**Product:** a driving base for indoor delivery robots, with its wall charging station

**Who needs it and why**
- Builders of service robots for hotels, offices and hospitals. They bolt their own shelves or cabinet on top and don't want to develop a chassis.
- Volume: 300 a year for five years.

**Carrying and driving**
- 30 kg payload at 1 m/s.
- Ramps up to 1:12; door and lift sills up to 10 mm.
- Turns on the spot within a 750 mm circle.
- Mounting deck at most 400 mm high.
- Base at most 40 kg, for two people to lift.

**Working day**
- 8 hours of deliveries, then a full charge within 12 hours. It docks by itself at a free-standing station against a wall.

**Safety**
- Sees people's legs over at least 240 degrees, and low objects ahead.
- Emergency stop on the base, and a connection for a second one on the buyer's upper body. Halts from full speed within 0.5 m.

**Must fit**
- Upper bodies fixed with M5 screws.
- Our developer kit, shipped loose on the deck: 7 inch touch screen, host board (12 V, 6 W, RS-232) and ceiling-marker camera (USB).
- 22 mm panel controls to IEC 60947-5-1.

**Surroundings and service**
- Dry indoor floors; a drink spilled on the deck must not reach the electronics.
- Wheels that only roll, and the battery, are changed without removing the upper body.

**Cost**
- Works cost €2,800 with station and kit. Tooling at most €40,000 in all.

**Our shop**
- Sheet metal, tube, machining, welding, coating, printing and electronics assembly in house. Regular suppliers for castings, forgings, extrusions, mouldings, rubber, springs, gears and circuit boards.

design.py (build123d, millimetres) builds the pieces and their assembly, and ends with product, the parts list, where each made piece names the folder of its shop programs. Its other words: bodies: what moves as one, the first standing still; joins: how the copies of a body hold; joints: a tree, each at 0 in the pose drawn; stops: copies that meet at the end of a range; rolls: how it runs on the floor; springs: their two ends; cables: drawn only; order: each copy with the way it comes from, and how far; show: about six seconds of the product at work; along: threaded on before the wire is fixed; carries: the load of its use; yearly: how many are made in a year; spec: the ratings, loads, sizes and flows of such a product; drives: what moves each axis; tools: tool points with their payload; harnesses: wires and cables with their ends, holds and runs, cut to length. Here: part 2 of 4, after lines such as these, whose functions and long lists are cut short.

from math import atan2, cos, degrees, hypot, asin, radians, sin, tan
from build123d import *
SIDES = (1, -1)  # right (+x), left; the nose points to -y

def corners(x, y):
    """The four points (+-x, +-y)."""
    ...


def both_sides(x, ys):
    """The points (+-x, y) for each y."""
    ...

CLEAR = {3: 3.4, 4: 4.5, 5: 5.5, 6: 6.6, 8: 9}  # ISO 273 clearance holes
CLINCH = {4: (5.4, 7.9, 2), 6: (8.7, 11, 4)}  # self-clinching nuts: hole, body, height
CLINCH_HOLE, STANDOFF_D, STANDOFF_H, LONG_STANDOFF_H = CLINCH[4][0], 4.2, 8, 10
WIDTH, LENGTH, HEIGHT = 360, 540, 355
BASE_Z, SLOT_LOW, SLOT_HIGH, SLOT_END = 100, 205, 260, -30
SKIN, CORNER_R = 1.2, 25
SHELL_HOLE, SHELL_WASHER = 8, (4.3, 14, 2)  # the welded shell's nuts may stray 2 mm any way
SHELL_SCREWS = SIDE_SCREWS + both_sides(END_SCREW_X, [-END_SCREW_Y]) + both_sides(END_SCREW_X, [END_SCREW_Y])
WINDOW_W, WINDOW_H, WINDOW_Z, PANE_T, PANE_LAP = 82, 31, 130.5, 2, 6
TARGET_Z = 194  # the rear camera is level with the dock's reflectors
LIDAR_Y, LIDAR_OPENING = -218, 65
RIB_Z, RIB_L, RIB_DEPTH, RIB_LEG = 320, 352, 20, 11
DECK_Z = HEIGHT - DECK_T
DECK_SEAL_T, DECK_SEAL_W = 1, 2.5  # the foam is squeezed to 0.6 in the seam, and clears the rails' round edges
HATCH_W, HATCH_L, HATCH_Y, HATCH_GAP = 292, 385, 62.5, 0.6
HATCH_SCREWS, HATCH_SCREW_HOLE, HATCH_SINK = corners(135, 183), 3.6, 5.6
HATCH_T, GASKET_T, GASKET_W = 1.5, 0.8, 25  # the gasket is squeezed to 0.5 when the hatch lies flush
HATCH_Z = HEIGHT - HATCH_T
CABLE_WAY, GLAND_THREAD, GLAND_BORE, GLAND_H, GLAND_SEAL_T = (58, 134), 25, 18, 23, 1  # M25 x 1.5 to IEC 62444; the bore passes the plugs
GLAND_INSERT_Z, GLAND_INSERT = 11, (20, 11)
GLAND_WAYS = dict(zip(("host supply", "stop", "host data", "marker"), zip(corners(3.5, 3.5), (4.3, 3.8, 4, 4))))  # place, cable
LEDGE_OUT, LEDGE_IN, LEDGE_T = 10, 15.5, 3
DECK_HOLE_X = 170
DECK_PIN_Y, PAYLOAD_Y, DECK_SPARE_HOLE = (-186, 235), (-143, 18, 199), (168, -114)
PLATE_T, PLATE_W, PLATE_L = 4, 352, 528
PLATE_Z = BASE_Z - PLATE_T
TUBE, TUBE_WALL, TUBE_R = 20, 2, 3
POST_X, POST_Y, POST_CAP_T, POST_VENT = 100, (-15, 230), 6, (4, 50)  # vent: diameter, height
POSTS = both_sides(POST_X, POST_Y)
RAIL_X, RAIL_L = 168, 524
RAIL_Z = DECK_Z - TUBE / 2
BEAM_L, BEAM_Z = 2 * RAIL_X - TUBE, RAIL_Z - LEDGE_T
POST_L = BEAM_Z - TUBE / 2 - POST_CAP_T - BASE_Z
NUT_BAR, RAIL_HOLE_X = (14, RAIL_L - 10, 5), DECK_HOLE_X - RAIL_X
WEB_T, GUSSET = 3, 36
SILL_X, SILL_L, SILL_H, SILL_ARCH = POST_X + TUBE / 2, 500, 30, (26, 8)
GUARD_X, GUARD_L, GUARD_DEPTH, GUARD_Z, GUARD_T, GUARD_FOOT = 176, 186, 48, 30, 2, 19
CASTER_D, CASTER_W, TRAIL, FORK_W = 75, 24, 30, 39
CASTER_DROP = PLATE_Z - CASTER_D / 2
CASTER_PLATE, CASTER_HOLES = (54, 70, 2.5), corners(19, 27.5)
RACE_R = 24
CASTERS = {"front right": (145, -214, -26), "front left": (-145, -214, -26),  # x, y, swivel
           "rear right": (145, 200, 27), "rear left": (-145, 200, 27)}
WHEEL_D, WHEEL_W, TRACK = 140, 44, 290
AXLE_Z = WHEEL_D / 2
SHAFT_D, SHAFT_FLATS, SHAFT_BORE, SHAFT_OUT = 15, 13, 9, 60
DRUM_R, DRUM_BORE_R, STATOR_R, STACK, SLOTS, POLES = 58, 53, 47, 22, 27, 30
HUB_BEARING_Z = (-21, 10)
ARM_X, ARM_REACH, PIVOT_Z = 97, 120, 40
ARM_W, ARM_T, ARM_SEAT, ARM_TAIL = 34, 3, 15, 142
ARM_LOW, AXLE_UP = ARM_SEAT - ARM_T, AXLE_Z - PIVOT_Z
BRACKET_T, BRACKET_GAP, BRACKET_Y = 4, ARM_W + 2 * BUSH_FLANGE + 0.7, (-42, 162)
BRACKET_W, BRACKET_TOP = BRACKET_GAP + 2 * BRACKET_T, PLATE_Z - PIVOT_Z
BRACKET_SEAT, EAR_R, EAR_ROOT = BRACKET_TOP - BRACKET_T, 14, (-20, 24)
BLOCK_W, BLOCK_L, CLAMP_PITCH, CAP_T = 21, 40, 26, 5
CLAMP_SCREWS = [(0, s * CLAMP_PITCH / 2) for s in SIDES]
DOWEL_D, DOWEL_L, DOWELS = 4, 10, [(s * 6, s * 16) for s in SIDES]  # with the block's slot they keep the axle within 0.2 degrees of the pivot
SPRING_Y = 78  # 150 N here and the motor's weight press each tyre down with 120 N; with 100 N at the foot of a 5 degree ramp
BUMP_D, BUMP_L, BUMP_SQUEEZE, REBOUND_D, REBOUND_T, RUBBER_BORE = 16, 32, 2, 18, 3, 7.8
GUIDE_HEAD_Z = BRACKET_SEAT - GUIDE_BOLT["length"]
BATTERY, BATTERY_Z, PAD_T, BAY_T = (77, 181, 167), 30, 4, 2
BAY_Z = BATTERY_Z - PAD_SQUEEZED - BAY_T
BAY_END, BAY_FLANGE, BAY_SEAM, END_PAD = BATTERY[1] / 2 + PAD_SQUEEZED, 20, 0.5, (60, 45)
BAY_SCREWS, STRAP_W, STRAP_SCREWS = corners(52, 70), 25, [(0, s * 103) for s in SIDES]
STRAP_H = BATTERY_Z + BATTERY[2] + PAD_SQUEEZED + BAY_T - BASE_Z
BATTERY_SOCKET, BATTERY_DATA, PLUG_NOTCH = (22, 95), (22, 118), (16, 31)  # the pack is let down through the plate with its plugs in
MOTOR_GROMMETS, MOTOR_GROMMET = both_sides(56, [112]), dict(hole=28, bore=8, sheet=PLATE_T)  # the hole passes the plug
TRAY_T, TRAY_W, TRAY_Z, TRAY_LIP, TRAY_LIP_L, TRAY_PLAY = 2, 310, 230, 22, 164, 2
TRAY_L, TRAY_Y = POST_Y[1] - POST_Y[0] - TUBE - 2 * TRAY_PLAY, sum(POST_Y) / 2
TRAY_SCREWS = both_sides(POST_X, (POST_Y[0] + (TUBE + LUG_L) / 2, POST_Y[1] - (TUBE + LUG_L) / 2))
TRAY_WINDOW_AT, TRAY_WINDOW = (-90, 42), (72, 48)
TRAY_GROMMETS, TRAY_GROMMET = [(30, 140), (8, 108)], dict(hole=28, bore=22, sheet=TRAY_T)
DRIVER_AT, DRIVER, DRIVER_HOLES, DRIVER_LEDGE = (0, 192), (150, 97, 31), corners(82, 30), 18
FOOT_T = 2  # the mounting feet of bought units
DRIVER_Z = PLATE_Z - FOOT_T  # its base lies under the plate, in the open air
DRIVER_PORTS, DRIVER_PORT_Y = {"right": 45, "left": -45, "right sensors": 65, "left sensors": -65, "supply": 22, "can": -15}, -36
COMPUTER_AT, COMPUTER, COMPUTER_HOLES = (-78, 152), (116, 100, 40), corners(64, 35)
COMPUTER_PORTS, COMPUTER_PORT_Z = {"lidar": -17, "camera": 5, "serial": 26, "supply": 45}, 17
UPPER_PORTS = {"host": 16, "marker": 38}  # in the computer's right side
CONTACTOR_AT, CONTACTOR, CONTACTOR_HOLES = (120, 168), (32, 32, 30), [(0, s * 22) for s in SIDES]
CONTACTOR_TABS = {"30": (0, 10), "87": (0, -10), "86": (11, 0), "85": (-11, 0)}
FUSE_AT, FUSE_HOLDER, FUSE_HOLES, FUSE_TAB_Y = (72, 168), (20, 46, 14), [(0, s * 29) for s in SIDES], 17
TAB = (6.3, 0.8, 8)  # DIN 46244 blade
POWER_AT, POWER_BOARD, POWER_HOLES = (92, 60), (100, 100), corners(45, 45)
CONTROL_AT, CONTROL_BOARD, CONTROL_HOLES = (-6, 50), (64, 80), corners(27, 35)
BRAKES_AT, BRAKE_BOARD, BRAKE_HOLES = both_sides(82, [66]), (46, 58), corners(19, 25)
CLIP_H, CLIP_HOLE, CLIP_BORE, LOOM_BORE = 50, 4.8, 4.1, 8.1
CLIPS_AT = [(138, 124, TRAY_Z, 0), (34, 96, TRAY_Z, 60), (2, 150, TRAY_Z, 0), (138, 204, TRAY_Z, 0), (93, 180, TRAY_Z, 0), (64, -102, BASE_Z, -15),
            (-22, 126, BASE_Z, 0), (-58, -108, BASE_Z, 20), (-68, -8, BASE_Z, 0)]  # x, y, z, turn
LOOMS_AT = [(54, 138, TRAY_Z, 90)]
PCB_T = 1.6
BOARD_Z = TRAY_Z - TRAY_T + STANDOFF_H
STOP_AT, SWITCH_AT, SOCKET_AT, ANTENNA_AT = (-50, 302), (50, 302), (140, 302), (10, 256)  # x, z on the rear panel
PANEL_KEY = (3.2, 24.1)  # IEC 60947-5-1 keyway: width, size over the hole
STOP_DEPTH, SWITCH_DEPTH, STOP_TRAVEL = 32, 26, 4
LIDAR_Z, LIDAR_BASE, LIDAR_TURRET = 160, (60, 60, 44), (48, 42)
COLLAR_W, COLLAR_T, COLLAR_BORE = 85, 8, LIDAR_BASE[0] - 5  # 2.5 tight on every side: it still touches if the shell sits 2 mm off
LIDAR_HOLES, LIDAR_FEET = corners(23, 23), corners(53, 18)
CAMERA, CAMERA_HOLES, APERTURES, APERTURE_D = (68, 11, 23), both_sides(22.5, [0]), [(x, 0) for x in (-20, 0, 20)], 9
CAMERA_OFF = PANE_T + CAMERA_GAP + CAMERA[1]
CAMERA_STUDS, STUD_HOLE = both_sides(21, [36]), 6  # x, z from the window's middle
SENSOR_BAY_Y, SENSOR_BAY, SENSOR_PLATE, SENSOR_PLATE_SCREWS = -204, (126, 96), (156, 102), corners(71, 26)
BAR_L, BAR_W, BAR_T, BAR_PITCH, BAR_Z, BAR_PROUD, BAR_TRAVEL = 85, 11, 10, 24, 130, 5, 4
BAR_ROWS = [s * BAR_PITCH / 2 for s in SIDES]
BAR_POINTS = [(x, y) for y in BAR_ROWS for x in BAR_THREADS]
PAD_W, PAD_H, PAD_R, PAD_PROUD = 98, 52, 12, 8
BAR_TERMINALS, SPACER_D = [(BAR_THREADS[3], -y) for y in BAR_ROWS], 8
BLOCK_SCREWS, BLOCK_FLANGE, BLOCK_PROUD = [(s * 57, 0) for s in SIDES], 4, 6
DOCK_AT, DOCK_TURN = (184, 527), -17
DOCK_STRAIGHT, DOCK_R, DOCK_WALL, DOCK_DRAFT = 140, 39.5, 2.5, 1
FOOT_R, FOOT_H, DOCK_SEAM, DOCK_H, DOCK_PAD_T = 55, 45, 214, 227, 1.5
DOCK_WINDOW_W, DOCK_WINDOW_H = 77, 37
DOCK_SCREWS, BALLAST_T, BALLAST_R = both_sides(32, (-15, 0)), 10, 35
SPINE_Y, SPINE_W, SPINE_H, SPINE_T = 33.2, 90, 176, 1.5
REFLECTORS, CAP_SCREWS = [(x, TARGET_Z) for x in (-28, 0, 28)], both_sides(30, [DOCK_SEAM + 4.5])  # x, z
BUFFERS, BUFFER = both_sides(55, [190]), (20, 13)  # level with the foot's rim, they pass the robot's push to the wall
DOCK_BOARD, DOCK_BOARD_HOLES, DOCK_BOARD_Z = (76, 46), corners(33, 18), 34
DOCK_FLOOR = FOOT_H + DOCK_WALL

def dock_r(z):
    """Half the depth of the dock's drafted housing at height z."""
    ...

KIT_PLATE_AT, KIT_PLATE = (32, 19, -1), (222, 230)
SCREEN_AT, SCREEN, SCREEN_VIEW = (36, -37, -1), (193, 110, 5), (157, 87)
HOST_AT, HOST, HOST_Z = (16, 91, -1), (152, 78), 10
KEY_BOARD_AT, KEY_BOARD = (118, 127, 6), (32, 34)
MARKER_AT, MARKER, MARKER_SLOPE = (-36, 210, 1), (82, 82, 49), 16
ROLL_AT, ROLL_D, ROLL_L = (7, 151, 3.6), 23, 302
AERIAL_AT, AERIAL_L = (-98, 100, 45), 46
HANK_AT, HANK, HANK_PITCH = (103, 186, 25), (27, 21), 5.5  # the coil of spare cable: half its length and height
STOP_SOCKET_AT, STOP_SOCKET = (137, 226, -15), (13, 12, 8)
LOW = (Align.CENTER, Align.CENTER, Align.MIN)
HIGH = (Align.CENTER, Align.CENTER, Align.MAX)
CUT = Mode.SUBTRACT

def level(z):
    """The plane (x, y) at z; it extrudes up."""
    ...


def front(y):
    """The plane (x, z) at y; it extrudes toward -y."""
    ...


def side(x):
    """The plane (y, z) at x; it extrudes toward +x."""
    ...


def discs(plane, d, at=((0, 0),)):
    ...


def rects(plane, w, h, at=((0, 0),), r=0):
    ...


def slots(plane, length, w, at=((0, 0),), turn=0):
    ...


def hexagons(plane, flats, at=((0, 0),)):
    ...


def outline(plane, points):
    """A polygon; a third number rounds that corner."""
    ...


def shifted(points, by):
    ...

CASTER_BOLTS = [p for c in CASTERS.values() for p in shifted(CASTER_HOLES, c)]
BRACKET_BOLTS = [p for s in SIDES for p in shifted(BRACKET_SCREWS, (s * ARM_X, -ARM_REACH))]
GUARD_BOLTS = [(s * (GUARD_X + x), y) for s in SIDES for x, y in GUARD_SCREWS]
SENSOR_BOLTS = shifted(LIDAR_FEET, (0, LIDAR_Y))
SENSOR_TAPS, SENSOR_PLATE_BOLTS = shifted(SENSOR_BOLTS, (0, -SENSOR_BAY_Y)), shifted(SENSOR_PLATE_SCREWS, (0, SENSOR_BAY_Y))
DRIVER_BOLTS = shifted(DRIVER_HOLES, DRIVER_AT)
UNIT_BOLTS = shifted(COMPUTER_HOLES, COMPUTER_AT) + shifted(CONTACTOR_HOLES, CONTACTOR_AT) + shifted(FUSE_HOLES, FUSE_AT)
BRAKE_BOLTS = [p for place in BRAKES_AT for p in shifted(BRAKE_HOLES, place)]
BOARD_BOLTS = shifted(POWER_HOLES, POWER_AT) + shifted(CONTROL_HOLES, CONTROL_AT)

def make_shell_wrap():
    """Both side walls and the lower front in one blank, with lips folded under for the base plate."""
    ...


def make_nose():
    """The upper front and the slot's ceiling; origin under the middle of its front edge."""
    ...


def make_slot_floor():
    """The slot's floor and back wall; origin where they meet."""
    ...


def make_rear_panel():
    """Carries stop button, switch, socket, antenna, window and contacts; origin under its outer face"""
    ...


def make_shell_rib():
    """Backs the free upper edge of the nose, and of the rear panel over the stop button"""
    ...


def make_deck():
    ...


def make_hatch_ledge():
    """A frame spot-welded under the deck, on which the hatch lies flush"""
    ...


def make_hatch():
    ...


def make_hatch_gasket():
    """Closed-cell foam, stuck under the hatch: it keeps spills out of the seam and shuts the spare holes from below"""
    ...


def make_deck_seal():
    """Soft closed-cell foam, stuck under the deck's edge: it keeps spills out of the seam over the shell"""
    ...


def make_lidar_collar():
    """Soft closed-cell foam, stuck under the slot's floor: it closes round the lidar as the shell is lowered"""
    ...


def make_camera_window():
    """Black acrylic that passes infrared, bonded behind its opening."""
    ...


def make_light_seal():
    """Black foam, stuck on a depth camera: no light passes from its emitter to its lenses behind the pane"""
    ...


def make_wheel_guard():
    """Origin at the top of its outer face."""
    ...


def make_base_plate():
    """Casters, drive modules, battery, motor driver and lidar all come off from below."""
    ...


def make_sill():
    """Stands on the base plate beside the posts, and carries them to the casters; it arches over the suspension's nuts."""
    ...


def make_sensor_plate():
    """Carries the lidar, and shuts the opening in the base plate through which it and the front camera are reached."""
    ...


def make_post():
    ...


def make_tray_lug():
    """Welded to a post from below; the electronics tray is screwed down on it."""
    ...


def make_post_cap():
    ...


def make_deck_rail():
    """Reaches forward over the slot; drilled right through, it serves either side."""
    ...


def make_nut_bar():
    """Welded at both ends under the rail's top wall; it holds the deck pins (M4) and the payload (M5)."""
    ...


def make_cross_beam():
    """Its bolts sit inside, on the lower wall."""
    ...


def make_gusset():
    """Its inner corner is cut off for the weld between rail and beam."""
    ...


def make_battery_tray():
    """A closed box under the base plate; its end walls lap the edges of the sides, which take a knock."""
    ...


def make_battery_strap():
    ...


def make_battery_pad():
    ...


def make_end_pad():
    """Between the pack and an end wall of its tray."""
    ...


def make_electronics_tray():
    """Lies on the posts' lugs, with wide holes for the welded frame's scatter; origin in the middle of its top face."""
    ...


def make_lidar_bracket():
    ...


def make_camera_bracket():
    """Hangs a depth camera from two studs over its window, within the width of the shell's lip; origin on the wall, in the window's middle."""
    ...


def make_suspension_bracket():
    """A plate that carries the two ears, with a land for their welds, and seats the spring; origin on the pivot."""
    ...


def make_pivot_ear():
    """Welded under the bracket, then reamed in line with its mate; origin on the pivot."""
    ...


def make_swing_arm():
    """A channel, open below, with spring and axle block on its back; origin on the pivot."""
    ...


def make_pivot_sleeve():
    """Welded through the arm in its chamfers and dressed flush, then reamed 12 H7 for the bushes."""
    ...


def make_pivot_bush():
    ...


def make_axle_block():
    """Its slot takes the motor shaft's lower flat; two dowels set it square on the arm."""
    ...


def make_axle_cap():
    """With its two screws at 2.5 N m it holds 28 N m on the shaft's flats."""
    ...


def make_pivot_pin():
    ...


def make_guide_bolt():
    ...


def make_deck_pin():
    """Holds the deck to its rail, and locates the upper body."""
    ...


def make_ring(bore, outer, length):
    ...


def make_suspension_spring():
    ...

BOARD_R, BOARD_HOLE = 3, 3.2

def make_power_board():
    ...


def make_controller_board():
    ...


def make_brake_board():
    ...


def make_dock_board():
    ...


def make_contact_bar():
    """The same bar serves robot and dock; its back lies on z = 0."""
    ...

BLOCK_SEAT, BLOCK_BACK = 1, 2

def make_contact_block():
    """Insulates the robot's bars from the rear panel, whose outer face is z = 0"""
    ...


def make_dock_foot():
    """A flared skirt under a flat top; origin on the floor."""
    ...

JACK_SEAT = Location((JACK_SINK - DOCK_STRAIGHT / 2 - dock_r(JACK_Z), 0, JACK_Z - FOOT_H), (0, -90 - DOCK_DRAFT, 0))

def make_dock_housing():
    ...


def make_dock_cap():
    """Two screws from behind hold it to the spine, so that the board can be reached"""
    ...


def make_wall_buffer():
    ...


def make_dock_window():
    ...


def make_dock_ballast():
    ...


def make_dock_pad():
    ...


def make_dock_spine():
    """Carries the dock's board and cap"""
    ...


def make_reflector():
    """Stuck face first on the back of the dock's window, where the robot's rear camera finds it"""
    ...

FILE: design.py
# ---------------------------------------------------------------- bought hub motor, along its axle, outboard is +z
def make_hub_shaft():
    with BuildPart() as p:
        extrude(discs(level(-SHAFT_OUT), SHAFT_D), SHAFT_OUT + 19)
        chamfer(p.edges().filter_by(GeomType.CIRCLE), 0.5)
        extrude(discs(level(HUB_BEARING_Z[0] + 9), 19), HUB_BEARING_Z[1] - HUB_BEARING_Z[0] - 9)
        flats = ARM_X + BLOCK_W / 2 - TRACK / 2 + SHAFT_OUT
        extrude(rects(level(-SHAFT_OUT), 4, SHAFT_D, both_sides(SHAFT_FLATS / 2 + 2, [0])), flats, mode=CUT)
        extrude(discs(level(-SHAFT_OUT), SHAFT_BORE), SHAFT_OUT - 5, mode=CUT)
    return p.part


def make_hub_stator():
    with BuildPart() as p:
        with BuildSketch(level(-STACK / 2)):
            Circle(31)
            with PolarLocations(38, SLOTS):
                Rectangle(16, 3.5)
            with PolarLocations(STATOR_R - 1.2, SLOTS):
                Rectangle(2, 8.4)
            Circle(26, mode=CUT)
        extrude(amount=STACK)
        Cylinder(27, 5)
        Hole(19 / 2)
    return p.part


def make_hub_winding():
    with BuildPart() as p:
        with PolarLocations(38.5, SLOTS):
            Box(11, 7, STACK + 7)
            Box(11, 3.5, STACK, mode=CUT)
        with BuildSketch(level(STACK / 2 + 1)):
            Circle(36)
            Circle(34, mode=CUT)
        extrude(amount=2)
    return p.part


def make_hub_encoder():
    """The board with three Hall sensors and the magnetic encoder."""
    with BuildPart() as p:
        extrude(discs(level(-2.5), 50), -PCB_T)
        with BuildSketch(level(-2.5 - PCB_T)):
            with PolarLocations(21, 4):
                Rectangle(4, 5)
        extrude(amount=-2)
        Hole(10)
    return p.part


def make_hub_magnets():
    with BuildPart() as p:
        with BuildSketch(level(-STACK / 2)):
            Circle(DRUM_BORE_R)
            Circle(STATOR_R + 3, mode=CUT)
            with PolarLocations(STATOR_R + 2.1, POLES):
                Rectangle(3, 8.6)
        extrude(amount=STACK)
    return p.part


def make_hub_drum():
    with BuildPart() as p:
        revolve(outline(Plane.XZ, [(0, 23), (24, 23), (30, 21), (DRUM_R, 21), (DRUM_R, -20), (DRUM_BORE_R, -20), (DRUM_BORE_R, 18),
                                   (20, 18), (20, 10), (16, 10), (16, 19), (13, 19), (13, 20.5), (0, 20.5)]), Axis.Z)
    return p.part


def make_hub_cover():
    with BuildPart() as p:
        revolve(outline(Plane.XZ, [(8, -24), (24, -24), (28, -22.5), (DRUM_R, -22.5), (DRUM_R, -20), (DRUM_BORE_R, -20), (DRUM_BORE_R, -19),
                                   (20, -19), (20, -12), (16, -12), (16, -21), (13, -21), (13, -22), (8, -22)]), Axis.Z)
        with BuildSketch(level(-22.5)):
            with PolarLocations(55, 6):
                Circle(2.5)
        extrude(amount=-1.4)
    return p.part


def make_hub_tyre():
    r, w = WHEEL_D / 2, WHEEL_W / 2
    with BuildPart() as p:
        revolve(outline(Plane.XZ, [(DRUM_R, -w), (r, -w, 7), (r, w, 7), (DRUM_R, w)]), Axis.Z)
        revolve(rects(Plane.XZ, 3, 2, [(r, -7), (r, 7)]), Axis.Z, mode=CUT)
    return p.part


# ---------------------------------------------------------------- bought caster; origin on top of its plate
def make_caster_plate():
    w, l, t = CASTER_PLATE
    with BuildPart() as p:
        extrude(rects(level(0), w, l, r=6), -t)
        revolve(outline(Plane.XZ, [(0, -t), (RACE_R, -t), (RACE_R - 2, -9.9), (6, -9.9), (6, -12.6), (15, -12.6), (13, -16), (0, -16)]), Axis.Z)
        with Locations(*CASTER_HOLES):
            Hole(CLEAR[6] / 2)
    return p.part


def fork_plan(z, inset):
    """The fork from above: a round crown that narrows into two legs."""
    w, r = FORK_W / 2 - inset, 27 - inset
    with BuildSketch(level(z)) as s:
        Circle(r)
        a, b = r * cos(radians(20)), -r * sin(radians(20))
        Polygon((-a, b), (-w, -22), (-w, -50), (w, -50), (w, -22), (a, b), align=None)
    return s.sketch


def make_caster_fork():
    """The wheel trails toward -y."""
    t, axle = 2.5, (-TRAIL, -CASTER_DROP)
    with BuildPart() as p:
        extrude(fork_plan(-10, 0), -65)
        extrude(fork_plan(-10 - t, t), -65, mode=CUT)
        cheek = [(28, -10), (28, -25, 8), (4, -48, 50), (-27, -74, 12), (-43, -67, 10), (-38, -38, 20), (-40, -25, 3), (-24, -10)]
        extrude(outline(side(0), cheek), 30, both=True, mode=Mode.INTERSECT)
        extrude(discs(side(0), 8, [axle]), 30, both=True, mode=CUT)
    return p.part


def make_caster_axle():
    """M8 bolt, spacer tube and locknut, along z."""
    w = FORK_W / 2
    with BuildPart() as p:
        extrude(discs(level(-w), 8), FORK_W + 10)
        Cylinder(6, FORK_W - 5)
        extrude(hexagons(level(-w), 13), -5)
        extrude(hexagons(level(w), 13), 6)
        extrude(discs(level(w + 6), 12), 2.4, taper=25)
    return p.part


def make_caster_hub():
    w = CASTER_W / 2
    with BuildPart() as p:
        revolve(outline(Plane.XZ, [(6.05, -16.8), (9, -16.8), (9, -4), (21, -4), (21, -w), (24.5, -w), (24.5, w), (21, w),
                                   (21, 4), (9, 4), (9, 16.8), (6.05, 16.8)]), Axis.Z)
    return p.part


def make_caster_tyre():
    r, w = CASTER_D / 2, CASTER_W / 2
    with BuildPart() as p:
        revolve(outline(Plane.XZ, [(24.5, -w), (r - 2, 1.5 - w, 4), (r, -2), (r, 2), (r - 2, w - 1.5, 4), (24.5, w)]), Axis.Z)
    return p.part


def make_thread_guard():
    with BuildPart() as p:
        revolve(outline(Plane.XZ, [(9, 13), (17, 11.5), (18.8, 8), (19.8, 8), (19.3, 12), (16, 13.4), (9, 14.5)]), Axis.Z)
    return p.part


# ---------------------------------------------------------------- bought sensors and electrics
LIDAR_PORT = (14, 14)  # x, z: supply on the right, Ethernet on the left


def make_lidar():
    w, l, h = LIDAR_BASE
    with BuildPart() as p:
        extrude(rects(level(0), w, l, r=5), h)
        extrude(discs(level(h), 30), 4)
        extrude(discs(level(h - 10), 6.1), 14, mode=CUT)
        extrude(discs(level(0), 3, LIDAR_HOLES), 6, mode=CUT)
        for s, size in zip(SIDES, ((8, 8), (14, 13.4))):
            extrude(rects(front(l / 2), *size, [(s * LIDAR_PORT[0], LIDAR_PORT[1])]), 2, mode=CUT)  # socket mouths
    return p.part


def make_lidar_turret():
    r, tall = LIDAR_TURRET[0] / 2, LIDAR_TURRET[1]
    with BuildPart() as p:
        revolve(outline(Plane.XZ, [(r - 3.5, 0), (r - 1.5, 0), (r - 1.5, 8), (r - 0.5, 9), (r + 0.5, tall, 3), (0, tall),
                                   (0, tall - 2), (r - 2, tall - 2)]), Axis.Z)
    return p.part


def make_lidar_mirror():
    """The spindle with its 45 degree mirror"""
    h = LIDAR_BASE[2]
    with BuildPart() as p:
        extrude(discs(level(h + 4.1), 26), 33.7)
        extrude(outline(side(0), [(-14, h + 10), (14, h + 38), (-14, h + 38)]), 14, both=True, mode=CUT)
        extrude(discs(level(h - 9.9), 6), 14)
    return p.part


def make_depth_camera():
    """Looks toward -y; origin in the middle of its back"""
    w, deep, h = CAMERA
    with BuildPart() as p:
        extrude(rects(front(0), w, h, r=6), deep)
        extrude(discs(front(1 - deep), APERTURE_D, APERTURES), 1, mode=CUT)
        extrude(discs(front(0), 3, CAMERA_HOLES), 6, mode=CUT)
        extrude(slots(side(-w / 2), 8.4, 2.6, [(-deep / 2, 0)], 90), 6.5, mode=CUT)  # USB-C
    return p.part


def make_battery():
    w, l, h = BATTERY
    with BuildPart() as p:
        extrude(rects(level(0), w, l, r=4), h)
        chamfer(p.edges().group_by(Axis.Z)[0] + p.edges().group_by(Axis.Z)[-1], 1.5)
        extrude(rects(front(l / 2), 8.4, 15.8, [BATTERY_SOCKET]), 8, mode=CUT)  # XT60
        extrude(discs(front(l / 2 - 1), 4.3, shifted([(0, 3.6), (0, -3.6)], BATTERY_SOCKET)), 7)
        extrude(rects(front(l / 2), 6, 10.2, [BATTERY_DATA]), 5, mode=CUT)  # JST XH 3
    return p.part


def make_motor_driver():
    w, l, h = DRIVER
    with BuildPart() as p:
        extrude(rects(level(0), w + 26, l, r=3), FOOT_T)
        extrude(outline(side(0), [(-l / 2, 0), (l / 2, 0), (l / 2, h), (26 - l / 2, h), (26 - l / 2, DRIVER_LEDGE), (-l / 2, DRIVER_LEDGE)]), w / 2, both=True)
        extrude(rects(level(h), 5, l, [(10 * k, 0) for k in range(-6, 7)]), -6, mode=CUT)
        for port, size in (("right", (19.4, 8.4)), ("left", (19.4, 8.4)), ("right sensors", (13.2, 7.2)), ("left sensors", (13.2, 7.2)),
                           ("supply", (15.8, 8.4)), ("can", (10.2, 6))):
            extrude(rects(level(DRIVER_LEDGE), *size, [(DRIVER_PORTS[port], DRIVER_PORT_Y)]), -2, mode=CUT)  # socket mouths
        with Locations(*DRIVER_HOLES):
            Hole(CLEAR[4] / 2)
    return p.part


COMPUTER_AERIAL, COMPUTER_REAR_USB = (46, 26), 16


def make_computer():
    w, l, h = COMPUTER
    with BuildPart() as p:
        extrude(rects(level(0), w + 24, l - 14, r=3), FOOT_T)
        Box(w, l, h, align=LOW)
        extrude(rects(level(h), 4, l, [(7 * k, 0) for k in range(-7, 8)]), -7, mode=CUT)
        for port, size in (("lidar", (14, 13.4)), ("camera", (13, 5.6)), ("serial", (12, 8)), ("supply", (6, 6))):
            extrude(rects(front(-l / 2), *size, [(COMPUTER_PORTS[port], COMPUTER_PORT_Z)]), -2, mode=CUT)  # socket mouths
        for port, size in (("host", (12, 8)), ("marker", (13, 5.6))):
            extrude(rects(side(w / 2), *size, [(UPPER_PORTS[port], COMPUTER_PORT_Z)]), -2, mode=CUT)
        extrude(rects(front(l / 2), 13, 5.6, [(COMPUTER_REAR_USB, COMPUTER_PORT_Z)]), 2, mode=CUT)
        extrude(discs(front(l / 2), 6.3, [COMPUTER_AERIAL]), -4)  # SMA
        with Locations(*COMPUTER_HOLES):
            Hole(CLEAR[4] / 2)
    return p.part


def make_contactor():
    w, l, h = CONTACTOR
    with BuildPart() as p:
        extrude(slots(level(0), l + 24, 12, turn=90), FOOT_T)
        extrude(rects(level(0), w, l, r=2), h)
        extrude(rects(level(h), *TAB[:2], CONTACTOR_TABS.values()), TAB[2])
        with Locations(*CONTACTOR_HOLES):
            Hole(CLEAR[4] / 2)
    return p.part


def make_fuse_holder():
    """With its blade fuse between two tabs."""
    w, l, h = FUSE_HOLDER
    with BuildPart() as p:
        extrude(slots(level(0), l + 24, 12, turn=90), FOOT_T)
        extrude(rects(level(0), w, l, r=2), h)
        extrude(rects(level(h), 5, 19, r=1), 12)
        extrude(rects(level(h), *TAB[:2], [(0, s * FUSE_TAB_Y) for s in SIDES]), TAB[2])
        with Locations(*FUSE_HOLES):
            Hole(CLEAR[4] / 2)
    return p.part


def panel_body(bezel, proud, thread, depth):
    """A bezel outside the panel (z = 0), and a threaded barrel through it."""
    return outline(Plane.XZ, [(0, proud), (bezel / 2 - 0.5, proud), (bezel / 2, 0), (thread / 2, 0), (thread / 2, -8),
                              (thread / 2 - 0.6, -8.6), (thread / 2 - 0.6, -depth), (0, -depth)])


def make_stop_switch():
    with BuildPart() as p:
        revolve(panel_body(30, 9, 22, STOP_DEPTH), Axis.Z)
        extrude(rects(level(-STOP_DEPTH), 4.8, TAB[1], both_sides(7, [0])), -TAB[2])
        extrude(discs(level(9), 14.1), -14 - STOP_TRAVEL, mode=CUT)
    return p.part


def make_stop_button():
    with BuildPart() as p:
        revolve(outline(Plane.XZ, [(0, -5), (7, -5), (7, 14), (20, 14), (20, 22, 4), (0, 25)]), Axis.Z)
    return p.part


def make_main_switch():
    with BuildPart() as p:
        revolve(panel_body(30, 6, 22, SWITCH_DEPTH), Axis.Z)
        extrude(rects(level(-SWITCH_DEPTH), *TAB[:2], both_sides(7, [0])), -TAB[2])
        extrude(rects(level(0), PANEL_KEY[0] - 0.4, 3, [(0, -11)]), -1)
        extrude(discs(level(6), 10.1), -12, mode=CUT)
    return p.part


def make_switch_knob():
    with BuildPart() as p:
        extrude(discs(level(-5.9), 10), 12)
        extrude(discs(level(6.1), 24), 3)
        extrude(slots(level(9.1), 24, 7), 10, taper=4)
    return p.part


def make_charge_socket():
    with BuildPart() as p:
        revolve(panel_body(19, 5, 16, 11), Axis.Z)
        extrude(discs(level(5), 12.5), -8, mode=CUT)
        extrude(discs(level(-15), 2.4, both_sides(3, [0])), 18)
    return p.part


def make_antenna():
    with BuildPart() as p:
        revolve(panel_body(10, 26, 6.35, 10), Axis.Z)
    return p.part


def make_jack():
    with BuildPart() as p:
        revolve(outline(Plane.XZ, [(0, -13), (3.25, -13), (3.25, -8), (4, -8), (4, 0), (5, 0), (5, 2), (2.8, 2), (2.8, -7), (0, -7)]), Axis.Z)
    return p.part


def make_grommet(hole, bore, sheet):
    """The sheet's underside is z = 0."""
    a, b, c = bore / 2, hole / 2, hole / 2 + 1.5
    with BuildPart() as p:
        revolve(outline(Plane.XZ, [(a, -2), (c, -2, 0.8), (c, 0), (b, 0), (b, sheet), (c, sheet), (c, sheet + 2, 0.8), (a, sheet + 2)]), Axis.Z)
    return p.part


def make_hatch_gland():
    """Body and cap nut, as tightened; the sheet's top is z = 0."""
    with BuildPart() as p:
        extrude(discs(level(-8), GLAND_THREAD), 16)
        extrude(discs(level(GLAND_SEAL_T), 33), 1)
        extrude(hexagons(level(GLAND_SEAL_T), 28), 5)
        extrude(hexagons(level(8), 28), 9)
        extrude(discs(level(8), 27), GLAND_H - 8)
        fillet(p.edges().sort_by(Axis.Z)[-1], 4)
        extrude(discs(level(GLAND_INSERT_Z), GLAND_INSERT[0]), GLAND_INSERT[1], mode=CUT)
        Hole(GLAND_BORE / 2)
    return p.part


def make_gland_insert():
    """Slit to each of its four holes; the cap nut squeezes it shut on the cables."""
    with BuildPart() as p:
        extrude(discs(level(GLAND_INSERT_Z), GLAND_INSERT[0]), GLAND_INSERT[1])
        for place, d in GLAND_WAYS.values():
            extrude(discs(level(GLAND_INSERT_Z), d - 0.1, [place]), GLAND_INSERT[1], mode=CUT)
    return p.part


def make_cable_clip(bore):
    """A push-in stand-off with a ring that is twisted shut round the wires."""
    with BuildPart() as p:
        extrude(discs(level(0), CLIP_HOLE + 0.1), -PLATE_T - 2)  # a fir-tree stem, with its barbs folded in the hole
        chamfer(p.edges().sort_by(Axis.Z)[0], 0.8)
        extrude(discs(level(0), 11), 1.5)
        extrude(discs(level(0), 4), CLIP_H)
        extrude(discs(front(0), bore + 3, [(0, CLIP_H)]), 2.5, both=True)
        extrude(discs(front(0), bore, [(0, CLIP_H)]), 2.5, both=True, mode=CUT)
    return p.part


def make_edge_trim():
    w, l = TRAY_WINDOW
    with BuildPart() as p:
        extrude(rects(level(0), w, l, r=10), TRAY_T)
        for z in (-1, TRAY_T):
            extrude(rects(level(z), w + 5, l + 5, r=12.5), 1)
        extrude(rects(level(-1), w - 3, l - 3, r=8.5), TRAY_T + 2, mode=CUT)
    return p.part


# ---------------------------------------------------------------- loose kit, bought but for its plate; origins underneath
def make_kit_plate():
    """The clear sheet on which screen and boards lie, off the painted steel."""
    with BuildPart() as p:
        extrude(rects(level(0), *KIT_PLATE, r=4), PANE_T)
    return p.part


def make_screen():
    w, l, h = SCREEN
    with BuildPart() as p:
        extrude(rects(level(0), w - 8, l - 3, r=1), h - 2)
        extrude(rects(level(h - 2), w, l, r=3), 2)
        extrude(rects(level(h), *SCREEN_VIEW, [(1, 3)]), -1, mode=CUT)
        extrude(rects(level(0), 4, 4, both_sides(60, [1 - l / 2]) + [(x, l / 2 - 1) for x in (-48, 80)]), h + 0.5)
    return p.part


def make_screen_glass():
    with BuildPart() as p:
        extrude(rects(level(SCREEN[2] - 1), *SCREEN_VIEW, [(1, 3)]), 0.7)
    return p.part


def flex_tail(x, width, points):
    """A strip of flexible circuit along (y, z) points."""
    with BuildPart() as p:
        with BuildSketch(side(x - width / 2)):
            with BuildLine():
                under = Spline(*points)
                over = Spline(*[under @ (k / 12) + (under % (k / 12)).rotate(Axis.Z, 90) * 0.3 for k in range(13)])
                Line(under @ 0, over @ 0)
                Line(under @ 1, over @ 1)
            make_face()
        extrude(amount=width, dir=(1, 0, 0))
    return p.part


def make_display_tail():
    return flex_tail(2, 28, [(SCREEN[1] / 2, 3.6), (68, 3), (78, 8), (84, 13), (90.5, 13)])


def make_touch_tail():
    return flex_tail(-62, 14, [(SCREEN[1] / 2, 3.6), (63, 7), (70, 20), (84, 27), (97, 21), (102, 14.2)])


HOST_TOP, HOST_LEGS = HOST_Z + PCB_T, corners(HOST[0] / 2 - 4, HOST[1] / 2 - 4)


def make_host_board():
    with BuildPart() as p:
        extrude(rects(level(HOST_Z), *HOST, r=3), PCB_T)
        extrude(discs(level(HOST_Z), BOARD_HOLE, HOST_LEGS), PCB_T, mode=CUT)
    return p.part


def make_host_chip():
    with BuildPart() as p:
        Box(9, 9, 1.4, align=LOW)
    return p.part


def make_host_header():
    with BuildPart() as p:
        Box(13, 6, 8, align=LOW)
        extrude(rects(level(8), 11.4, 4.4), -2, mode=CUT)
    return p.part


def make_host_port():
    with BuildPart() as p:
        Box(15, 17, 9, align=LOW)
        extrude(rects(front(-8.5), 13, 6.5, [(0, 4.5)]), -12, mode=CUT)
    return p.part


def make_host_shield():
    with BuildPart() as p:
        extrude(rects(level(0), 11, 26, r=1), 2.5)
    return p.part


def make_host_socket():
    """The low latch socket of a flex tail."""
    with BuildPart() as p:
        Box(28, 4, 2, align=LOW)
        extrude(rects(level(2), 24, 1.5, [(0, -1.25)]), -0.6, mode=CUT)
    return p.part


def make_host_screw():
    """The cross-recessed M3 x 6 in each leg."""
    with BuildPart() as p:
        revolve(screw_section(3, 6, [(1.5, 0), (2.6, 0), (2.6, 1.8, 1)]), Axis.Z)
        for size in ((2.6, 0.6), (0.6, 2.6)):
            extrude(rects(level(1.8), *size), -1, mode=CUT)
    return p.part


def make_host_leg():
    with BuildPart() as p:
        extrude(hexagons(level(0), 5), HOST_Z)
        extrude(discs(level(HOST_Z), 3), -6, mode=CUT)
    return p.part


def make_key_board():
    with BuildPart() as p:
        extrude(rects(level(0), *KEY_BOARD, r=2), PCB_T)
        with Locations(*corners(12.5, 13.5)):
            Hole(BOARD_HOLE / 2)
    return p.part


def make_host_antenna():
    with BuildPart() as p:
        extrude(rects(level(0), AERIAL_L, 11, r=1), 1)
    return p.part


def make_stop_socket():
    """The end of the stop loop, for the upper body's stop button; its mouth is at +x."""
    with BuildPart() as p:
        extrude(rects(level(0), *STOP_SOCKET[:2], r=1), STOP_SOCKET[2])
        extrude(rects(level(STOP_SOCKET[2]), 9, 5), 2)
        extrude(rects(side(STOP_SOCKET[0] / 2), 9, 5, [(0, STOP_SOCKET[2] / 2)]), -7, mode=CUT)
    return p.part


def make_stop_link():
    """The plug that bridges the socket until a button takes its place; without either, the drives stay off."""
    mouth, middle = side(STOP_SOCKET[0] / 2), [(0, STOP_SOCKET[2] / 2)]
    with BuildPart() as p:
        extrude(rects(mouth, 9, 5, middle), -7)
        extrude(rects(mouth, 10.5, 6.5, middle, 1), 7)
    return p.part


MARKER_TOP = Plane((0, 0, MARKER[2])).rotated((MARKER_SLOPE, 0, 0))
MARKER_GLAND = (-8, 30)


def make_marker_camera():
    """Reads markers on the ceiling through a round hood on its sloping top."""
    w, l, h = MARKER
    with BuildPart() as p:
        extrude(rects(level(0), w, l, r=7), 2 * h)
        split(bisect_by=MARKER_TOP, keep=Keep.BOTTOM)
        fillet(p.faces().sort_by(Axis.Z)[-1].edges(), 4)
        extrude(discs(MARKER_TOP, 50), 16)
        extrude(discs(MARKER_TOP, 45), 16, mode=CUT)
        for d, tall in ((32, 2), (16, 5)):
            extrude(discs(MARKER_TOP, d), tall)
        extrude(discs(MARKER_TOP, 5.5, corners(22, 22)), -4, mode=CUT)
        extrude(discs(side(w / 2), 11, [MARKER_GLAND]), 12, taper=8)
    return p.part


def make_paper_roll():
    """Rolled sheets, whose free edge lies on the deck."""
    r = ROLL_D / 2
    with BuildPart() as p:
        with BuildSketch(side(0)):
            with Locations((0, r)):
                Circle(r)
                Circle(r - 1.2, mode=CUT)
            with Locations((0, r - 3)):
                Circle(r - 3.5)
                Circle(r - 4.7, mode=CUT)
            Rectangle(12, 0.8, align=(Align.CENTER, Align.MIN))
        extrude(amount=ROLL_L / 2, both=True)
    return p.part


# ---------------------------------------------------------------- standard parts
def screw_section(d, length, head):
    return outline(Plane.XZ, [(0, -length), (0.39 * d, -length), (d / 2, 0.12 * d - length), *head, (0, head[-1][1])])


def make_cap_screw(d, length):
    """ISO 4762"""
    r, key = {3: (2.75, 2.5), 4: (3.5, 3), 5: (4.25, 4), 6: (5, 5)}[d]
    with BuildPart() as p:
        revolve(screw_section(d, length, [(d / 2, 0), (r, 0), (r, 0.9 * d), (0.9 * r, d)]), Axis.Z)
        extrude(hexagons(level(d), key), -0.55 * d, mode=CUT)
    return p.part


def make_button_screw(d, length):
    """ISO 7380"""
    r, h, key = {3: (2.85, 1.65, 2), 4: (3.8, 2.2, 2.5), 6: (5.25, 3.3, 4)}[d]
    with BuildPart() as p:
        revolve(screw_section(d, length, [(d / 2, 0), (r, 0), (r, 0.15 * h), (0.9 * r, 0.45 * h), (0.5 * r, h)]), Axis.Z)
        extrude(hexagons(level(h), key), -0.6 * h, mode=CUT)
    return p.part


def make_caster_bolt():
    """ISO 4017 M6 x 12"""
    with BuildPart() as p:
        revolve(screw_section(6, 12, [(3, 0)]), Axis.Z)
        extrude(hexagons(level(0), 10), 4)
    return p.part


def make_hatch_screw():
    """ISO 7046 M3 x 6"""
    with BuildPart() as p:
        revolve(screw_section(3, 6, [(1.5, -1.3), (2.8, 0)]), Axis.Z)
        for size in ((3, 0.7), (0.7, 3)):
            extrude(rects(level(0), *size), -1, mode=CUT)
    return p.part


def make_nut(d, flats, height, collar=0):
    """ISO 4032 and ISO 4035; with a collar, ISO 7040"""
    with BuildPart() as p:
        extrude(hexagons(level(0), flats), height)
        if collar:
            extrude(discs(level(height), 0.94 * flats), collar, taper=20)
        Hole(d / 2)
    return p.part


def make_flange_nut():
    """DIN 6923 M4, serrated"""
    with BuildPart() as p:
        extrude(discs(level(0), 10), 1)
        extrude(hexagons(level(0), 7), 4.6)
        Hole(4 / 2)
    return p.part


def make_weld_stud():
    """ISO 13918 PT M4 x 8; it leaves no mark outside."""
    with BuildPart() as p:
        revolve(screw_section(4, 8, [(2, -0.8), (2.75, -0.8), (2.75, 0)]), Axis.Z)
    return p.part


def make_dowel():
    """ISO 2338"""
    with BuildPart() as p:
        Cylinder(DOWEL_D / 2, DOWEL_L, align=LOW)
        chamfer(p.edges().filter_by(GeomType.CIRCLE), 0.4)
    return p.part


def make_clinch_nut(d):
    shank, body, height = CLINCH[d]
    with BuildPart() as p:
        Cylinder(body / 2, height, align=LOW)
        Cylinder(shank / 2, 0.9, align=HIGH)
        Hole(d / 2)
    return p.part


# ---------------------------------------------------------------- places
UP, DOWN, AHEAD, BEHIND, RIGHT, LEFT = (0, 0, 1), (0, 0, -1), (0, -1, 0), (0, 1, 0), (1, 0, 0), (-1, 0, 0)
TURN = {UP: (0, 0, 0), DOWN: (180, 0, 0), AHEAD: (90, 0, 0), BEHIND: (-90, 0, 0), RIGHT: (0, 90, 0), LEFT: (0, -90, 0)}


def at(x, y, z, way=UP):
    """A place whose own z points that way."""
    return Location((x, y, z), TURN[way])


def on_deck(x, y, turn):
    return Location((x, y, HEIGHT), (0, 0, turn))


def on_rear(x, z, out=0):
    return at(x, LENGTH / 2 + out, z, BEHIND)


PIVOTS = [at(s * ARM_X, -ARM_REACH, PIVOT_Z) for s in SIDES]
PINS = [at(s * ARM_X, -ARM_REACH, PIVOT_Z, (s, 0, 0)) for s in SIDES]
HUBS = [at(s * TRACK / 2, 0, AXLE_Z, (s, 0, 0)) for s in SIDES]
FORKS = [Location((x, y, PLATE_Z), (0, 0, turn)) for x, y, turn in CASTERS.values()]
ROLLERS = [fork * at(0, -TRAIL, -CASTER_DROP, RIGHT) for fork in FORKS]
GUSSETS = [Location((s * BEAM_L / 2, y - TUBE / 2, RAIL_Z - WEB_T), (0, 0, 180 if s > 0 else 270)) for s in SIDES for y in POST_Y]
RAILS = [Location((s * RAIL_X, 0, RAIL_Z), (0, 90 - 90 * s, 0)) for s in SIDES]
WINDOWS = [at(0, SKIN - LENGTH / 2, WINDOW_Z), Location((0, LENGTH / 2 - SKIN, TARGET_Z), (0, 0, 180))]
CAMERAS = [p * Location((0, CAMERA_OFF, 0), (0, roll, 0)) for p, roll in zip(WINDOWS, (0, 180))]  # the rear one is upside down: both plugs are on the left
HATCH = at(0, HATCH_Y, HATCH_Z)
GLAND = HATCH * at(*CABLE_WAY, HATCH_T)
CLIPS = {f"{kind} clip-{k}": Location((x, y, z), (0, 0, turn))
         for kind, places in (("Cable", CLIPS_AT), ("Loom", LOOMS_AT)) for k, (x, y, z, turn) in enumerate(places, 1)}
CONTACTS = on_rear(0, BAR_Z)
DOCK = Location((*DOCK_AT, 0), (0, 0, DOCK_TURN))
DOCK_FACE = DOCK * Location((0, -dock_r(BAR_Z), BAR_Z), (90 + DOCK_DRAFT, 0, 0))
DOCK_INLET = DOCK * at(0, 0, FOOT_H) * JACK_SEAT
CARRIER = DOCK_FACE * at(0, 0, PAD_PROUD)
DOCK_PANE = DOCK_FACE * at(0, DOCK_SEAM - BAR_Z - (DOCK_WINDOW_H + PANE_LAP) / 2, -DOCK_WALL - PANE_T)
SPINE_BACK = DOCK * at(0, SPINE_Y, DOCK_FLOOR + DOCK_BOARD_Z, AHEAD)
ON_SCREEN, ON_HOST, ON_KEYS = (on_deck(*p) * at(0, 0, PANE_T) for p in (SCREEN_AT, HOST_AT, KEY_BOARD_AT))
ON_MARKER, ON_HANK = on_deck(*MARKER_AT), on_deck(*HANK_AT) * at(0, 0, HANK[1] + 4)
HANK_TIE = ON_HANK * at(0, 1.75 * HANK_PITCH, HANK[1])
HOST_SOCKETS = [(24, -34.5, 0), (-29, -21, 90)]
HOST_HEADERS = [*[(x, 34, 0) for x in (14, 29, 44, 59)], *[(71, y, 90) for y in (-17, -2, 13)], (-62, -4, 90)]
HOST_CHIPS = [(-52, 22), (-38, 8), (-30, 27), (-18, 27), (-22, -8), (-14, -24), (28, 6), (32, -10), (44, 14), (52, -2), (2, 22), (-66, -26)]

if __name__ == "__main__":
    m3x6, m4x6, m4x8, m6x12 = (make_button_screw(*s) for s in ((3, 6), (4, 6), (4, 8), (6, 12)))
    clinch_nut, standoff, bar, pad = make_clinch_nut(4), make_ring(3, STANDOFF_D, STANDOFF_H), make_contact_bar(), make_battery_pad()

    def each(piece, places):
        return [place * piece for place in places]

    assembly = Compound(children=[
        at(0, 0, PLATE_Z) * make_base_plate(),  # Base plate-1

        *each(make_clinch_nut(6), [at(x, y, BASE_Z) for x, y in BRACKET_BOLTS + CASTER_BOLTS]),  # Chassis nut
        *each(make_post(), [Location((x, y, BASE_Z), (0, 0, 0 if y < TRAY_Y else 180)) for x, y in POSTS]),  # Post
        *each(make_sill(), [at(0, 0, BASE_Z) * side(x).location for x in (SILL_X, -SILL_X - WEB_T)]),  # Sill
        *each(make_post_cap(), [at(x, y, BASE_Z + POST_L) for x, y in POSTS]),  # Post cap
        *each(make_tray_lug(), [at(x, y, TRAY_Z - TRAY_T - PLATE_T) for x, y in TRAY_SCREWS]),  # Tray lug
        *each(make_cross_beam(), [at(0, y, BEAM_Z) for y in POST_Y]),  # Cross beam
        *each(make_deck_rail(), RAILS),  # Deck rail
        *each(make_nut_bar(), [at(0, 0, (TUBE - NUT_BAR[2]) / 2 - TUBE_WALL) * rail for rail in RAILS]),  # Nut bar
        *each(make_gusset(), GUSSETS),  # Gusset
        *each(make_cap_screw(6, 10), [at(x, y, BEAM_Z - TUBE / 2 + TUBE_WALL) for x, y in POSTS]),  # Frame screw

        at(0, 0, BASE_Z) * make_shell_wrap(),  # Shell wrap-1
        at(0, -LENGTH / 2, SLOT_HIGH) * make_nose(),  # Nose-1
        at(0, SLOT_END, SLOT_LOW) * make_slot_floor(),  # Slot floor-1
        at(0, LIDAR_Y, SLOT_LOW - SKIN - COLLAR_T) * make_lidar_collar(),  # Lidar collar-1
        at(0, LENGTH / 2, BASE_Z) * make_rear_panel(),  # Rear panel-1
        *each(make_shell_rib(), [Location((0, s * (SKIN - LENGTH / 2), RIB_Z), (0, 0, 90 - 90 * s)) for s in SIDES]),  # Shell rib
        *each(make_camera_window(), [p * at(0, 0, 0, BEHIND) for p in WINDOWS]),  # Camera window
        *each(make_weld_stud(), [p * at(x, 0, z, AHEAD) for p in WINDOWS for x, z in CAMERA_STUDS]),  # Weld stud
        *each(clinch_nut, [at(x, y, BASE_Z + SKIN) for x, y in SHELL_SCREWS]),  # Shell nut
        *each(make_ring(*SHELL_WASHER), [at(x, y, PLATE_Z, DOWN) for x, y in SHELL_SCREWS]),  # Shell washer
        *each(make_button_screw(4, 10), [at(x, y, PLATE_Z - SHELL_WASHER[2], DOWN) for x, y in SHELL_SCREWS]),  # Shell screw
        at(0, 0, DECK_Z) * make_deck(),  # Deck-1
        at(0, 0, DECK_Z - DECK_SEAL_T) * make_deck_seal(),  # Deck seal-1
        at(0, HATCH_Y, DECK_Z - LEDGE_T) * make_hatch_ledge(),  # Hatch ledge-1
        HATCH * make_hatch(),  # Hatch-1
        HATCH * at(0, 0, -GASKET_T) * make_hatch_gasket(),  # Hatch gasket-1
        GLAND * make_hatch_gland(),  # Hatch gland-1
        GLAND * make_gland_insert(),  # Gland insert-1
        GLAND * make_ring(GLAND_THREAD, 32, 1.2 * GLAND_SEAL_T),  # Gland seal-1
        GLAND * at(0, 0, -HATCH_T, DOWN) * make_nut(GLAND_THREAD, 32, 6),  # Gland nut-1
        *each(make_hatch_screw(), [at(x, y + HATCH_Y, HEIGHT) for x, y in HATCH_SCREWS]),  # Hatch screw
        *each(make_deck_pin(), [at(x, y, HEIGHT) for x, y in both_sides(DECK_HOLE_X, DECK_PIN_Y)]),  # Deck pin
        *each(make_wheel_guard(), [Location((s * GUARD_X, 0, PLATE_Z), (0, 0, 90 - 90 * s)) for s in SIDES]),  # Wheel guard
        *each(m4x6, [at(x, y, PLATE_Z - GUARD_T, DOWN) for x, y in GUARD_BOLTS]),  # Guard screw

        *each(make_caster_plate(), [at(x, y, PLATE_Z) for x, y, _ in CASTERS.values()]),  # Caster plate
        *each(make_caster_fork(), FORKS),  # Caster fork
        *each(make_caster_axle(), ROLLERS),  # Caster axle
        *each(make_caster_hub(), ROLLERS),  # Caster hub
        *each(make_caster_tyre(), ROLLERS),  # Caster tyre
        *each(make_thread_guard(), [place * at(0, 0, 0, way) for place in ROLLERS for way in (UP, DOWN)]),  # Thread guard
        *each(make_caster_bolt(), [at(x, y, PLATE_Z - CASTER_PLATE[2], DOWN) for x, y in CASTER_BOLTS]),  # Caster bolt

        *each(make_suspension_bracket(), PIVOTS),  # Suspension bracket
        *each(make_pivot_ear(), [p * side(x).location for p in PIVOTS for x in (BRACKET_GAP / 2, -BRACKET_W / 2)]),  # Pivot ear
        *each(m6x12, [at(x, y, PLATE_Z - BRACKET_T, DOWN) for x, y in BRACKET_BOLTS]),  # Bracket screw
        *each(make_swing_arm(), PIVOTS),  # Swing arm
        *each(make_pivot_sleeve(), PINS),  # Pivot sleeve
        *each(make_pivot_bush(), [p * at(s * ARM_W / 2, 0, 0, (s, 0, 0)) for p in PIVOTS for s in SIDES]),  # Pivot bush
        *each(make_pivot_pin(), [p * at(0, 0, BRACKET_W / 2) for p in PINS]),  # Pivot pin
        *each(make_ring(8.4, 16, 1.6), [p * at(0, 0, -BRACKET_W / 2, DOWN) for p in PINS]),  # Pivot washer
        *each(make_nut(8, 13, 6.8, 2.4), [p * at(0, 0, -BRACKET_W / 2 - 1.6, DOWN) for p in PINS]),  # Pivot nut
        *each(make_axle_block(), [p * at(0, ARM_REACH, ARM_SEAT) for p in PIVOTS]),  # Axle block
        *each(make_dowel(), [p * at(x, ARM_REACH + y, ARM_LOW) for p in PIVOTS for x, y in DOWELS]),  # Axle dowel
        *each(make_axle_cap(), [p * at(0, ARM_REACH, AXLE_UP + SHAFT_FLATS / 2) for p in PIVOTS]),  # Axle cap
        *each(make_cap_screw(5, 30), [p * at(x, ARM_REACH + y, ARM_LOW, DOWN) for p in PIVOTS for x, y in CLAMP_SCREWS]),  # Clamp screw
        *each(make_suspension_spring(), [p * at(0, SPRING_Y, ARM_SEAT) for p in PIVOTS]),  # Suspension spring
        *each(make_guide_bolt(), [p * at(0, SPRING_Y, GUIDE_HEAD_Z, DOWN) for p in PIVOTS]),  # Guide bolt
        *each(make_nut(6, 10, 5.2, 1.8), [p * at(0, SPRING_Y, BRACKET_TOP) for p in PIVOTS]),  # Guide nut
        *each(make_ring(RUBBER_BORE, BUMP_D, BUMP_L), [p * at(0, SPRING_Y, BRACKET_SEAT - BUMP_L) for p in PIVOTS]),  # Bump stop
        *each(make_ring(RUBBER_BORE, REBOUND_D, REBOUND_T), [p * at(0, SPRING_Y, GUIDE_HEAD_Z) for p in PIVOTS]),  # Droop washer

        *each(make_hub_shaft(), HUBS),  # Hub shaft
        *each(make_hub_stator(), HUBS),  # Hub stator
        *each(make_hub_winding(), HUBS),  # Hub winding
        *each(make_hub_encoder(), HUBS),  # Hub encoder
        *each(make_ring(SHAFT_D, 20.4, 9), [p * at(0, 0, z) for p in HUBS for z in HUB_BEARING_Z]),  # Hub bearing inner
        *each(make_ring(20.5, 32, 9), [p * at(0, 0, z) for p in HUBS for z in HUB_BEARING_Z]),  # Hub bearing outer
        *each(make_hub_magnets(), HUBS),  # Hub magnets
        *each(make_hub_drum(), HUBS),  # Hub drum
        *each(make_hub_cover(), HUBS),  # Hub cover
        *each(make_hub_tyre(), HUBS),  # Hub tyre

        at(0, 0, BAY_Z) * make_battery_tray(),  # Battery tray-1
        *each(m4x6, [at(x, y, PLATE_Z - BAY_T, DOWN) for x, y in BAY_SCREWS]),  # Bay screw
        *each(pad, [at(20, 0, BAY_Z + BAY_T), at(-20, 0, BAY_Z + BAY_T), at(0, 0, BASE_Z + STRAP_H - BAY_T - PAD_T)]),  # Battery pad
        *each(make_end_pad(), [at(0, s * BAY_END, (BAY_Z + PLATE_Z) / 2, (0, -s, 0)) for s in SIDES]),  # End pad
        at(0, 0, BATTERY_Z) * make_battery(),  # Battery-1
        at(0, 0, BASE_Z) * make_battery_strap(),  # Battery strap-1
        *each(m4x6, [at(x, y, BASE_Z + BAY_T) for x, y in STRAP_SCREWS]),  # Strap screw
        at(*DRIVER_AT, DRIVER_Z) * make_motor_driver(),  # Motor driver-1
        *each(m4x6, [at(x, y, DRIVER_Z, DOWN) for x, y in DRIVER_BOLTS]),  # Driver screw
        *each(make_grommet(**MOTOR_GROMMET), [at(x, y, PLATE_Z) for x, y in MOTOR_GROMMETS]),  # Motor grommet
        *each(make_ring(3, STANDOFF_D, LONG_STANDOFF_H), [at(x, y, PLATE_Z) for x, y in BRAKE_BOLTS]),  # Long standoff
        *each(make_brake_board(), [at(x, y, PLATE_Z + LONG_STANDOFF_H) for x, y in BRAKES_AT]),  # Brake board
        *each(m3x6, [at(x, y, PLATE_Z + LONG_STANDOFF_H + PCB_T) for x, y in BRAKE_BOLTS]),  # Brake board screw

        at(0, SENSOR_BAY_Y, PLATE_Z - PLATE_T) * make_sensor_plate(),  # Sensor plate-1
        *each(m4x8, [at(x, y, PLATE_Z - PLATE_T, DOWN) for x, y in SENSOR_PLATE_BOLTS]),  # Sensor plate screw
        *each(make_camera_bracket(), WINDOWS),  # Camera bracket
        *each(make_flange_nut(), [p * at(x, TRAY_T, z, BEHIND) for p in WINDOWS for x, z in CAMERA_STUDS]),  # Stud nut
        *each(make_light_seal(), [p * at(0, -CAMERA[1], 0, AHEAD) for p in CAMERAS]),  # Light seal
        *each(make_depth_camera(), CAMERAS),  # Depth camera
        *each(m3x6, [p * at(x, TRAY_T, 0, BEHIND) for p in CAMERAS for x, _ in CAMERA_HOLES]),  # Camera screw
        at(0, LIDAR_Y, PLATE_Z) * make_lidar_bracket(),  # Lidar bracket-1
        at(0, LIDAR_Y, LIDAR_Z) * make_lidar(),  # Lidar-1
        at(0, LIDAR_Y, LIDAR_Z + LIDAR_BASE[2]) * make_lidar_turret(),  # Lidar turret-1
        at(0, LIDAR_Y, LIDAR_Z) * make_lidar_mirror(),  # Lidar mirror-1
        *each(m3x6, [at(x, LIDAR_Y + y, LIDAR_Z - TRAY_T, DOWN) for x, y in LIDAR_HOLES]),  # Lidar screw
        *each(m4x6, [at(x, y, PLATE_Z + TRAY_T) for x, y in SENSOR_BOLTS]),  # Sensor screw

        at(0, TRAY_Y, TRAY_Z) * make_electronics_tray(),  # Electronics tray-1
        *each(m4x8, [at(x, y, TRAY_Z) for x, y in TRAY_SCREWS]),  # Tray screw
        *each(make_grommet(**TRAY_GROMMET), [at(x, y, TRAY_Z - TRAY_T) for x, y in TRAY_GROMMETS]),  # Tray grommet
        at(*TRAY_WINDOW_AT, TRAY_Z - TRAY_T) * make_edge_trim(),  # Edge trim-1
        *each(make_cable_clip(CLIP_BORE), [place for name, place in CLIPS.items() if "Cable" in name]),  # Cable clip
        *each(make_cable_clip(LOOM_BORE), [place for name, place in CLIPS.items() if "Loom" in name]),  # Loom clip
        at(*COMPUTER_AT, TRAY_Z) * make_computer(),  # Computer-1
        at(*CONTACTOR_AT, TRAY_Z) * make_contactor(),  # Contactor-1
        at(*FUSE_AT, TRAY_Z) * make_fuse_holder(),  # Fuse holder-1
        *each(clinch_nut, [at(x, y, TRAY_Z - TRAY_T, DOWN) for x, y in UNIT_BOLTS]),  # Unit nut
        *each(m4x8, [at(x, y, TRAY_Z + FOOT_T) for x, y in UNIT_BOLTS]),  # Unit screw
        *each(standoff, [at(x, y, TRAY_Z - TRAY_T) for x, y in BOARD_BOLTS]),  # Standoff
        at(*POWER_AT, BOARD_Z) * make_power_board(),  # Power board-1
        at(*CONTROL_AT, BOARD_Z) * make_controller_board(),  # Controller board-1
        *each(m3x6, [at(x, y, BOARD_Z + PCB_T) for x, y in BOARD_BOLTS]),  # Board screw

        on_rear(*STOP_AT) * make_stop_switch(),  # Stop switch-1
        on_rear(*STOP_AT) * make_stop_button(),  # Stop button-1
        on_rear(*SWITCH_AT) * make_main_switch(),  # Main switch-1
        on_rear(*SWITCH_AT) * make_switch_knob(),  # Switch knob-1
        on_rear(*SOCKET_AT) * make_charge_socket(),  # Charge socket-1
        on_rear(*ANTENNA_AT) * make_antenna(),  # Antenna-1
        *each(make_nut(22, 26, 3), [on_rear(*p, -SKIN - 3) for p in (STOP_AT, SWITCH_AT)]),  # Panel nut
        on_rear(*SOCKET_AT, -SKIN - 3) * make_nut(16, 19, 3),  # Socket nut-1
        on_rear(*ANTENNA_AT, -SKIN - 2) * make_nut(6.35, 8, 2),  # Antenna nut-1
        CONTACTS * make_contact_block(),  # Contact block-1
        *each(clinch_nut, [CONTACTS * at(x, y, -SKIN, DOWN) for x, y in BLOCK_SCREWS]),  # Block nut
        *each(m4x8, [CONTACTS * at(x, y, BLOCK_FLANGE) for x, y in BLOCK_SCREWS]),  # Block screw
        *each(bar, [CONTACTS * at(0, -y, BLOCK_SEAT) for y in BAR_ROWS] + [CARRIER * at(0, y, BAR_PROUD - BAR_T) for y in BAR_ROWS]),  # Contact bar
        *each(make_ring(4.3, SPACER_D, BLOCK_BACK + BLOCK_SEAT), [CONTACTS * at(x, y, -BLOCK_BACK) for x, y in BAR_TERMINALS]),  # Terminal spacer
        *each(m4x8, [CONTACTS * at(x, -y, -BLOCK_BACK, DOWN) for x, y in BAR_POINTS]),  # Bar screw

        DOCK * make_dock_foot(),  # Dock foot-1
        DOCK * make_dock_pad(),  # Dock pad-1
        DOCK * at(0, 0, FOOT_H - DOCK_WALL - BALLAST_T) * make_dock_ballast(),  # Dock ballast-1
        DOCK * at(0, 0, FOOT_H) * make_dock_housing(),  # Dock housing-1
        DOCK * at(0, 0, DOCK_SEAM) * make_dock_cap(),  # Dock cap-1
        DOCK * at(0, 0, DOCK_FLOOR) * make_dock_spine(),  # Dock spine-1
        *each(make_cap_screw(4, 16), [DOCK * at(x, y, DOCK_FLOOR + SPINE_T) for x, y in DOCK_SCREWS]),  # Dock screw
        DOCK_PANE * make_dock_window(),  # Dock window-1
        *each(make_reflector(), [DOCK_FACE * at(x, z - BAR_Z, -DOCK_WALL - PANE_T, DOWN) for x, z in REFLECTORS]),  # Reflector
        *each(standoff, [SPINE_BACK * at(x, y, 0) for x, y in DOCK_BOARD_HOLES]),  # Dock standoff
        *each(standoff, [DOCK * at(x, SPINE_Y - SPINE_T, z, BEHIND) for x, z in CAP_SCREWS]),  # Cap standoff
        *each(m3x6, [DOCK * at(x, dock_r(DOCK_SEAM) - 0.07, z, BEHIND) for x, z in CAP_SCREWS]),  # Cap screw
        *each(make_wall_buffer(), [DOCK * Location((x, dock_r(z), z), (90 - DOCK_DRAFT, 0, 0)) for x, z in BUFFERS]),  # Wall buffer
        SPINE_BACK * at(0, 0, STANDOFF_H) * make_dock_board(),  # Dock board-1
        *each(m3x6, [SPINE_BACK * at(x, y, STANDOFF_H + PCB_T) for x, y in DOCK_BOARD_HOLES]),  # Dock board screw
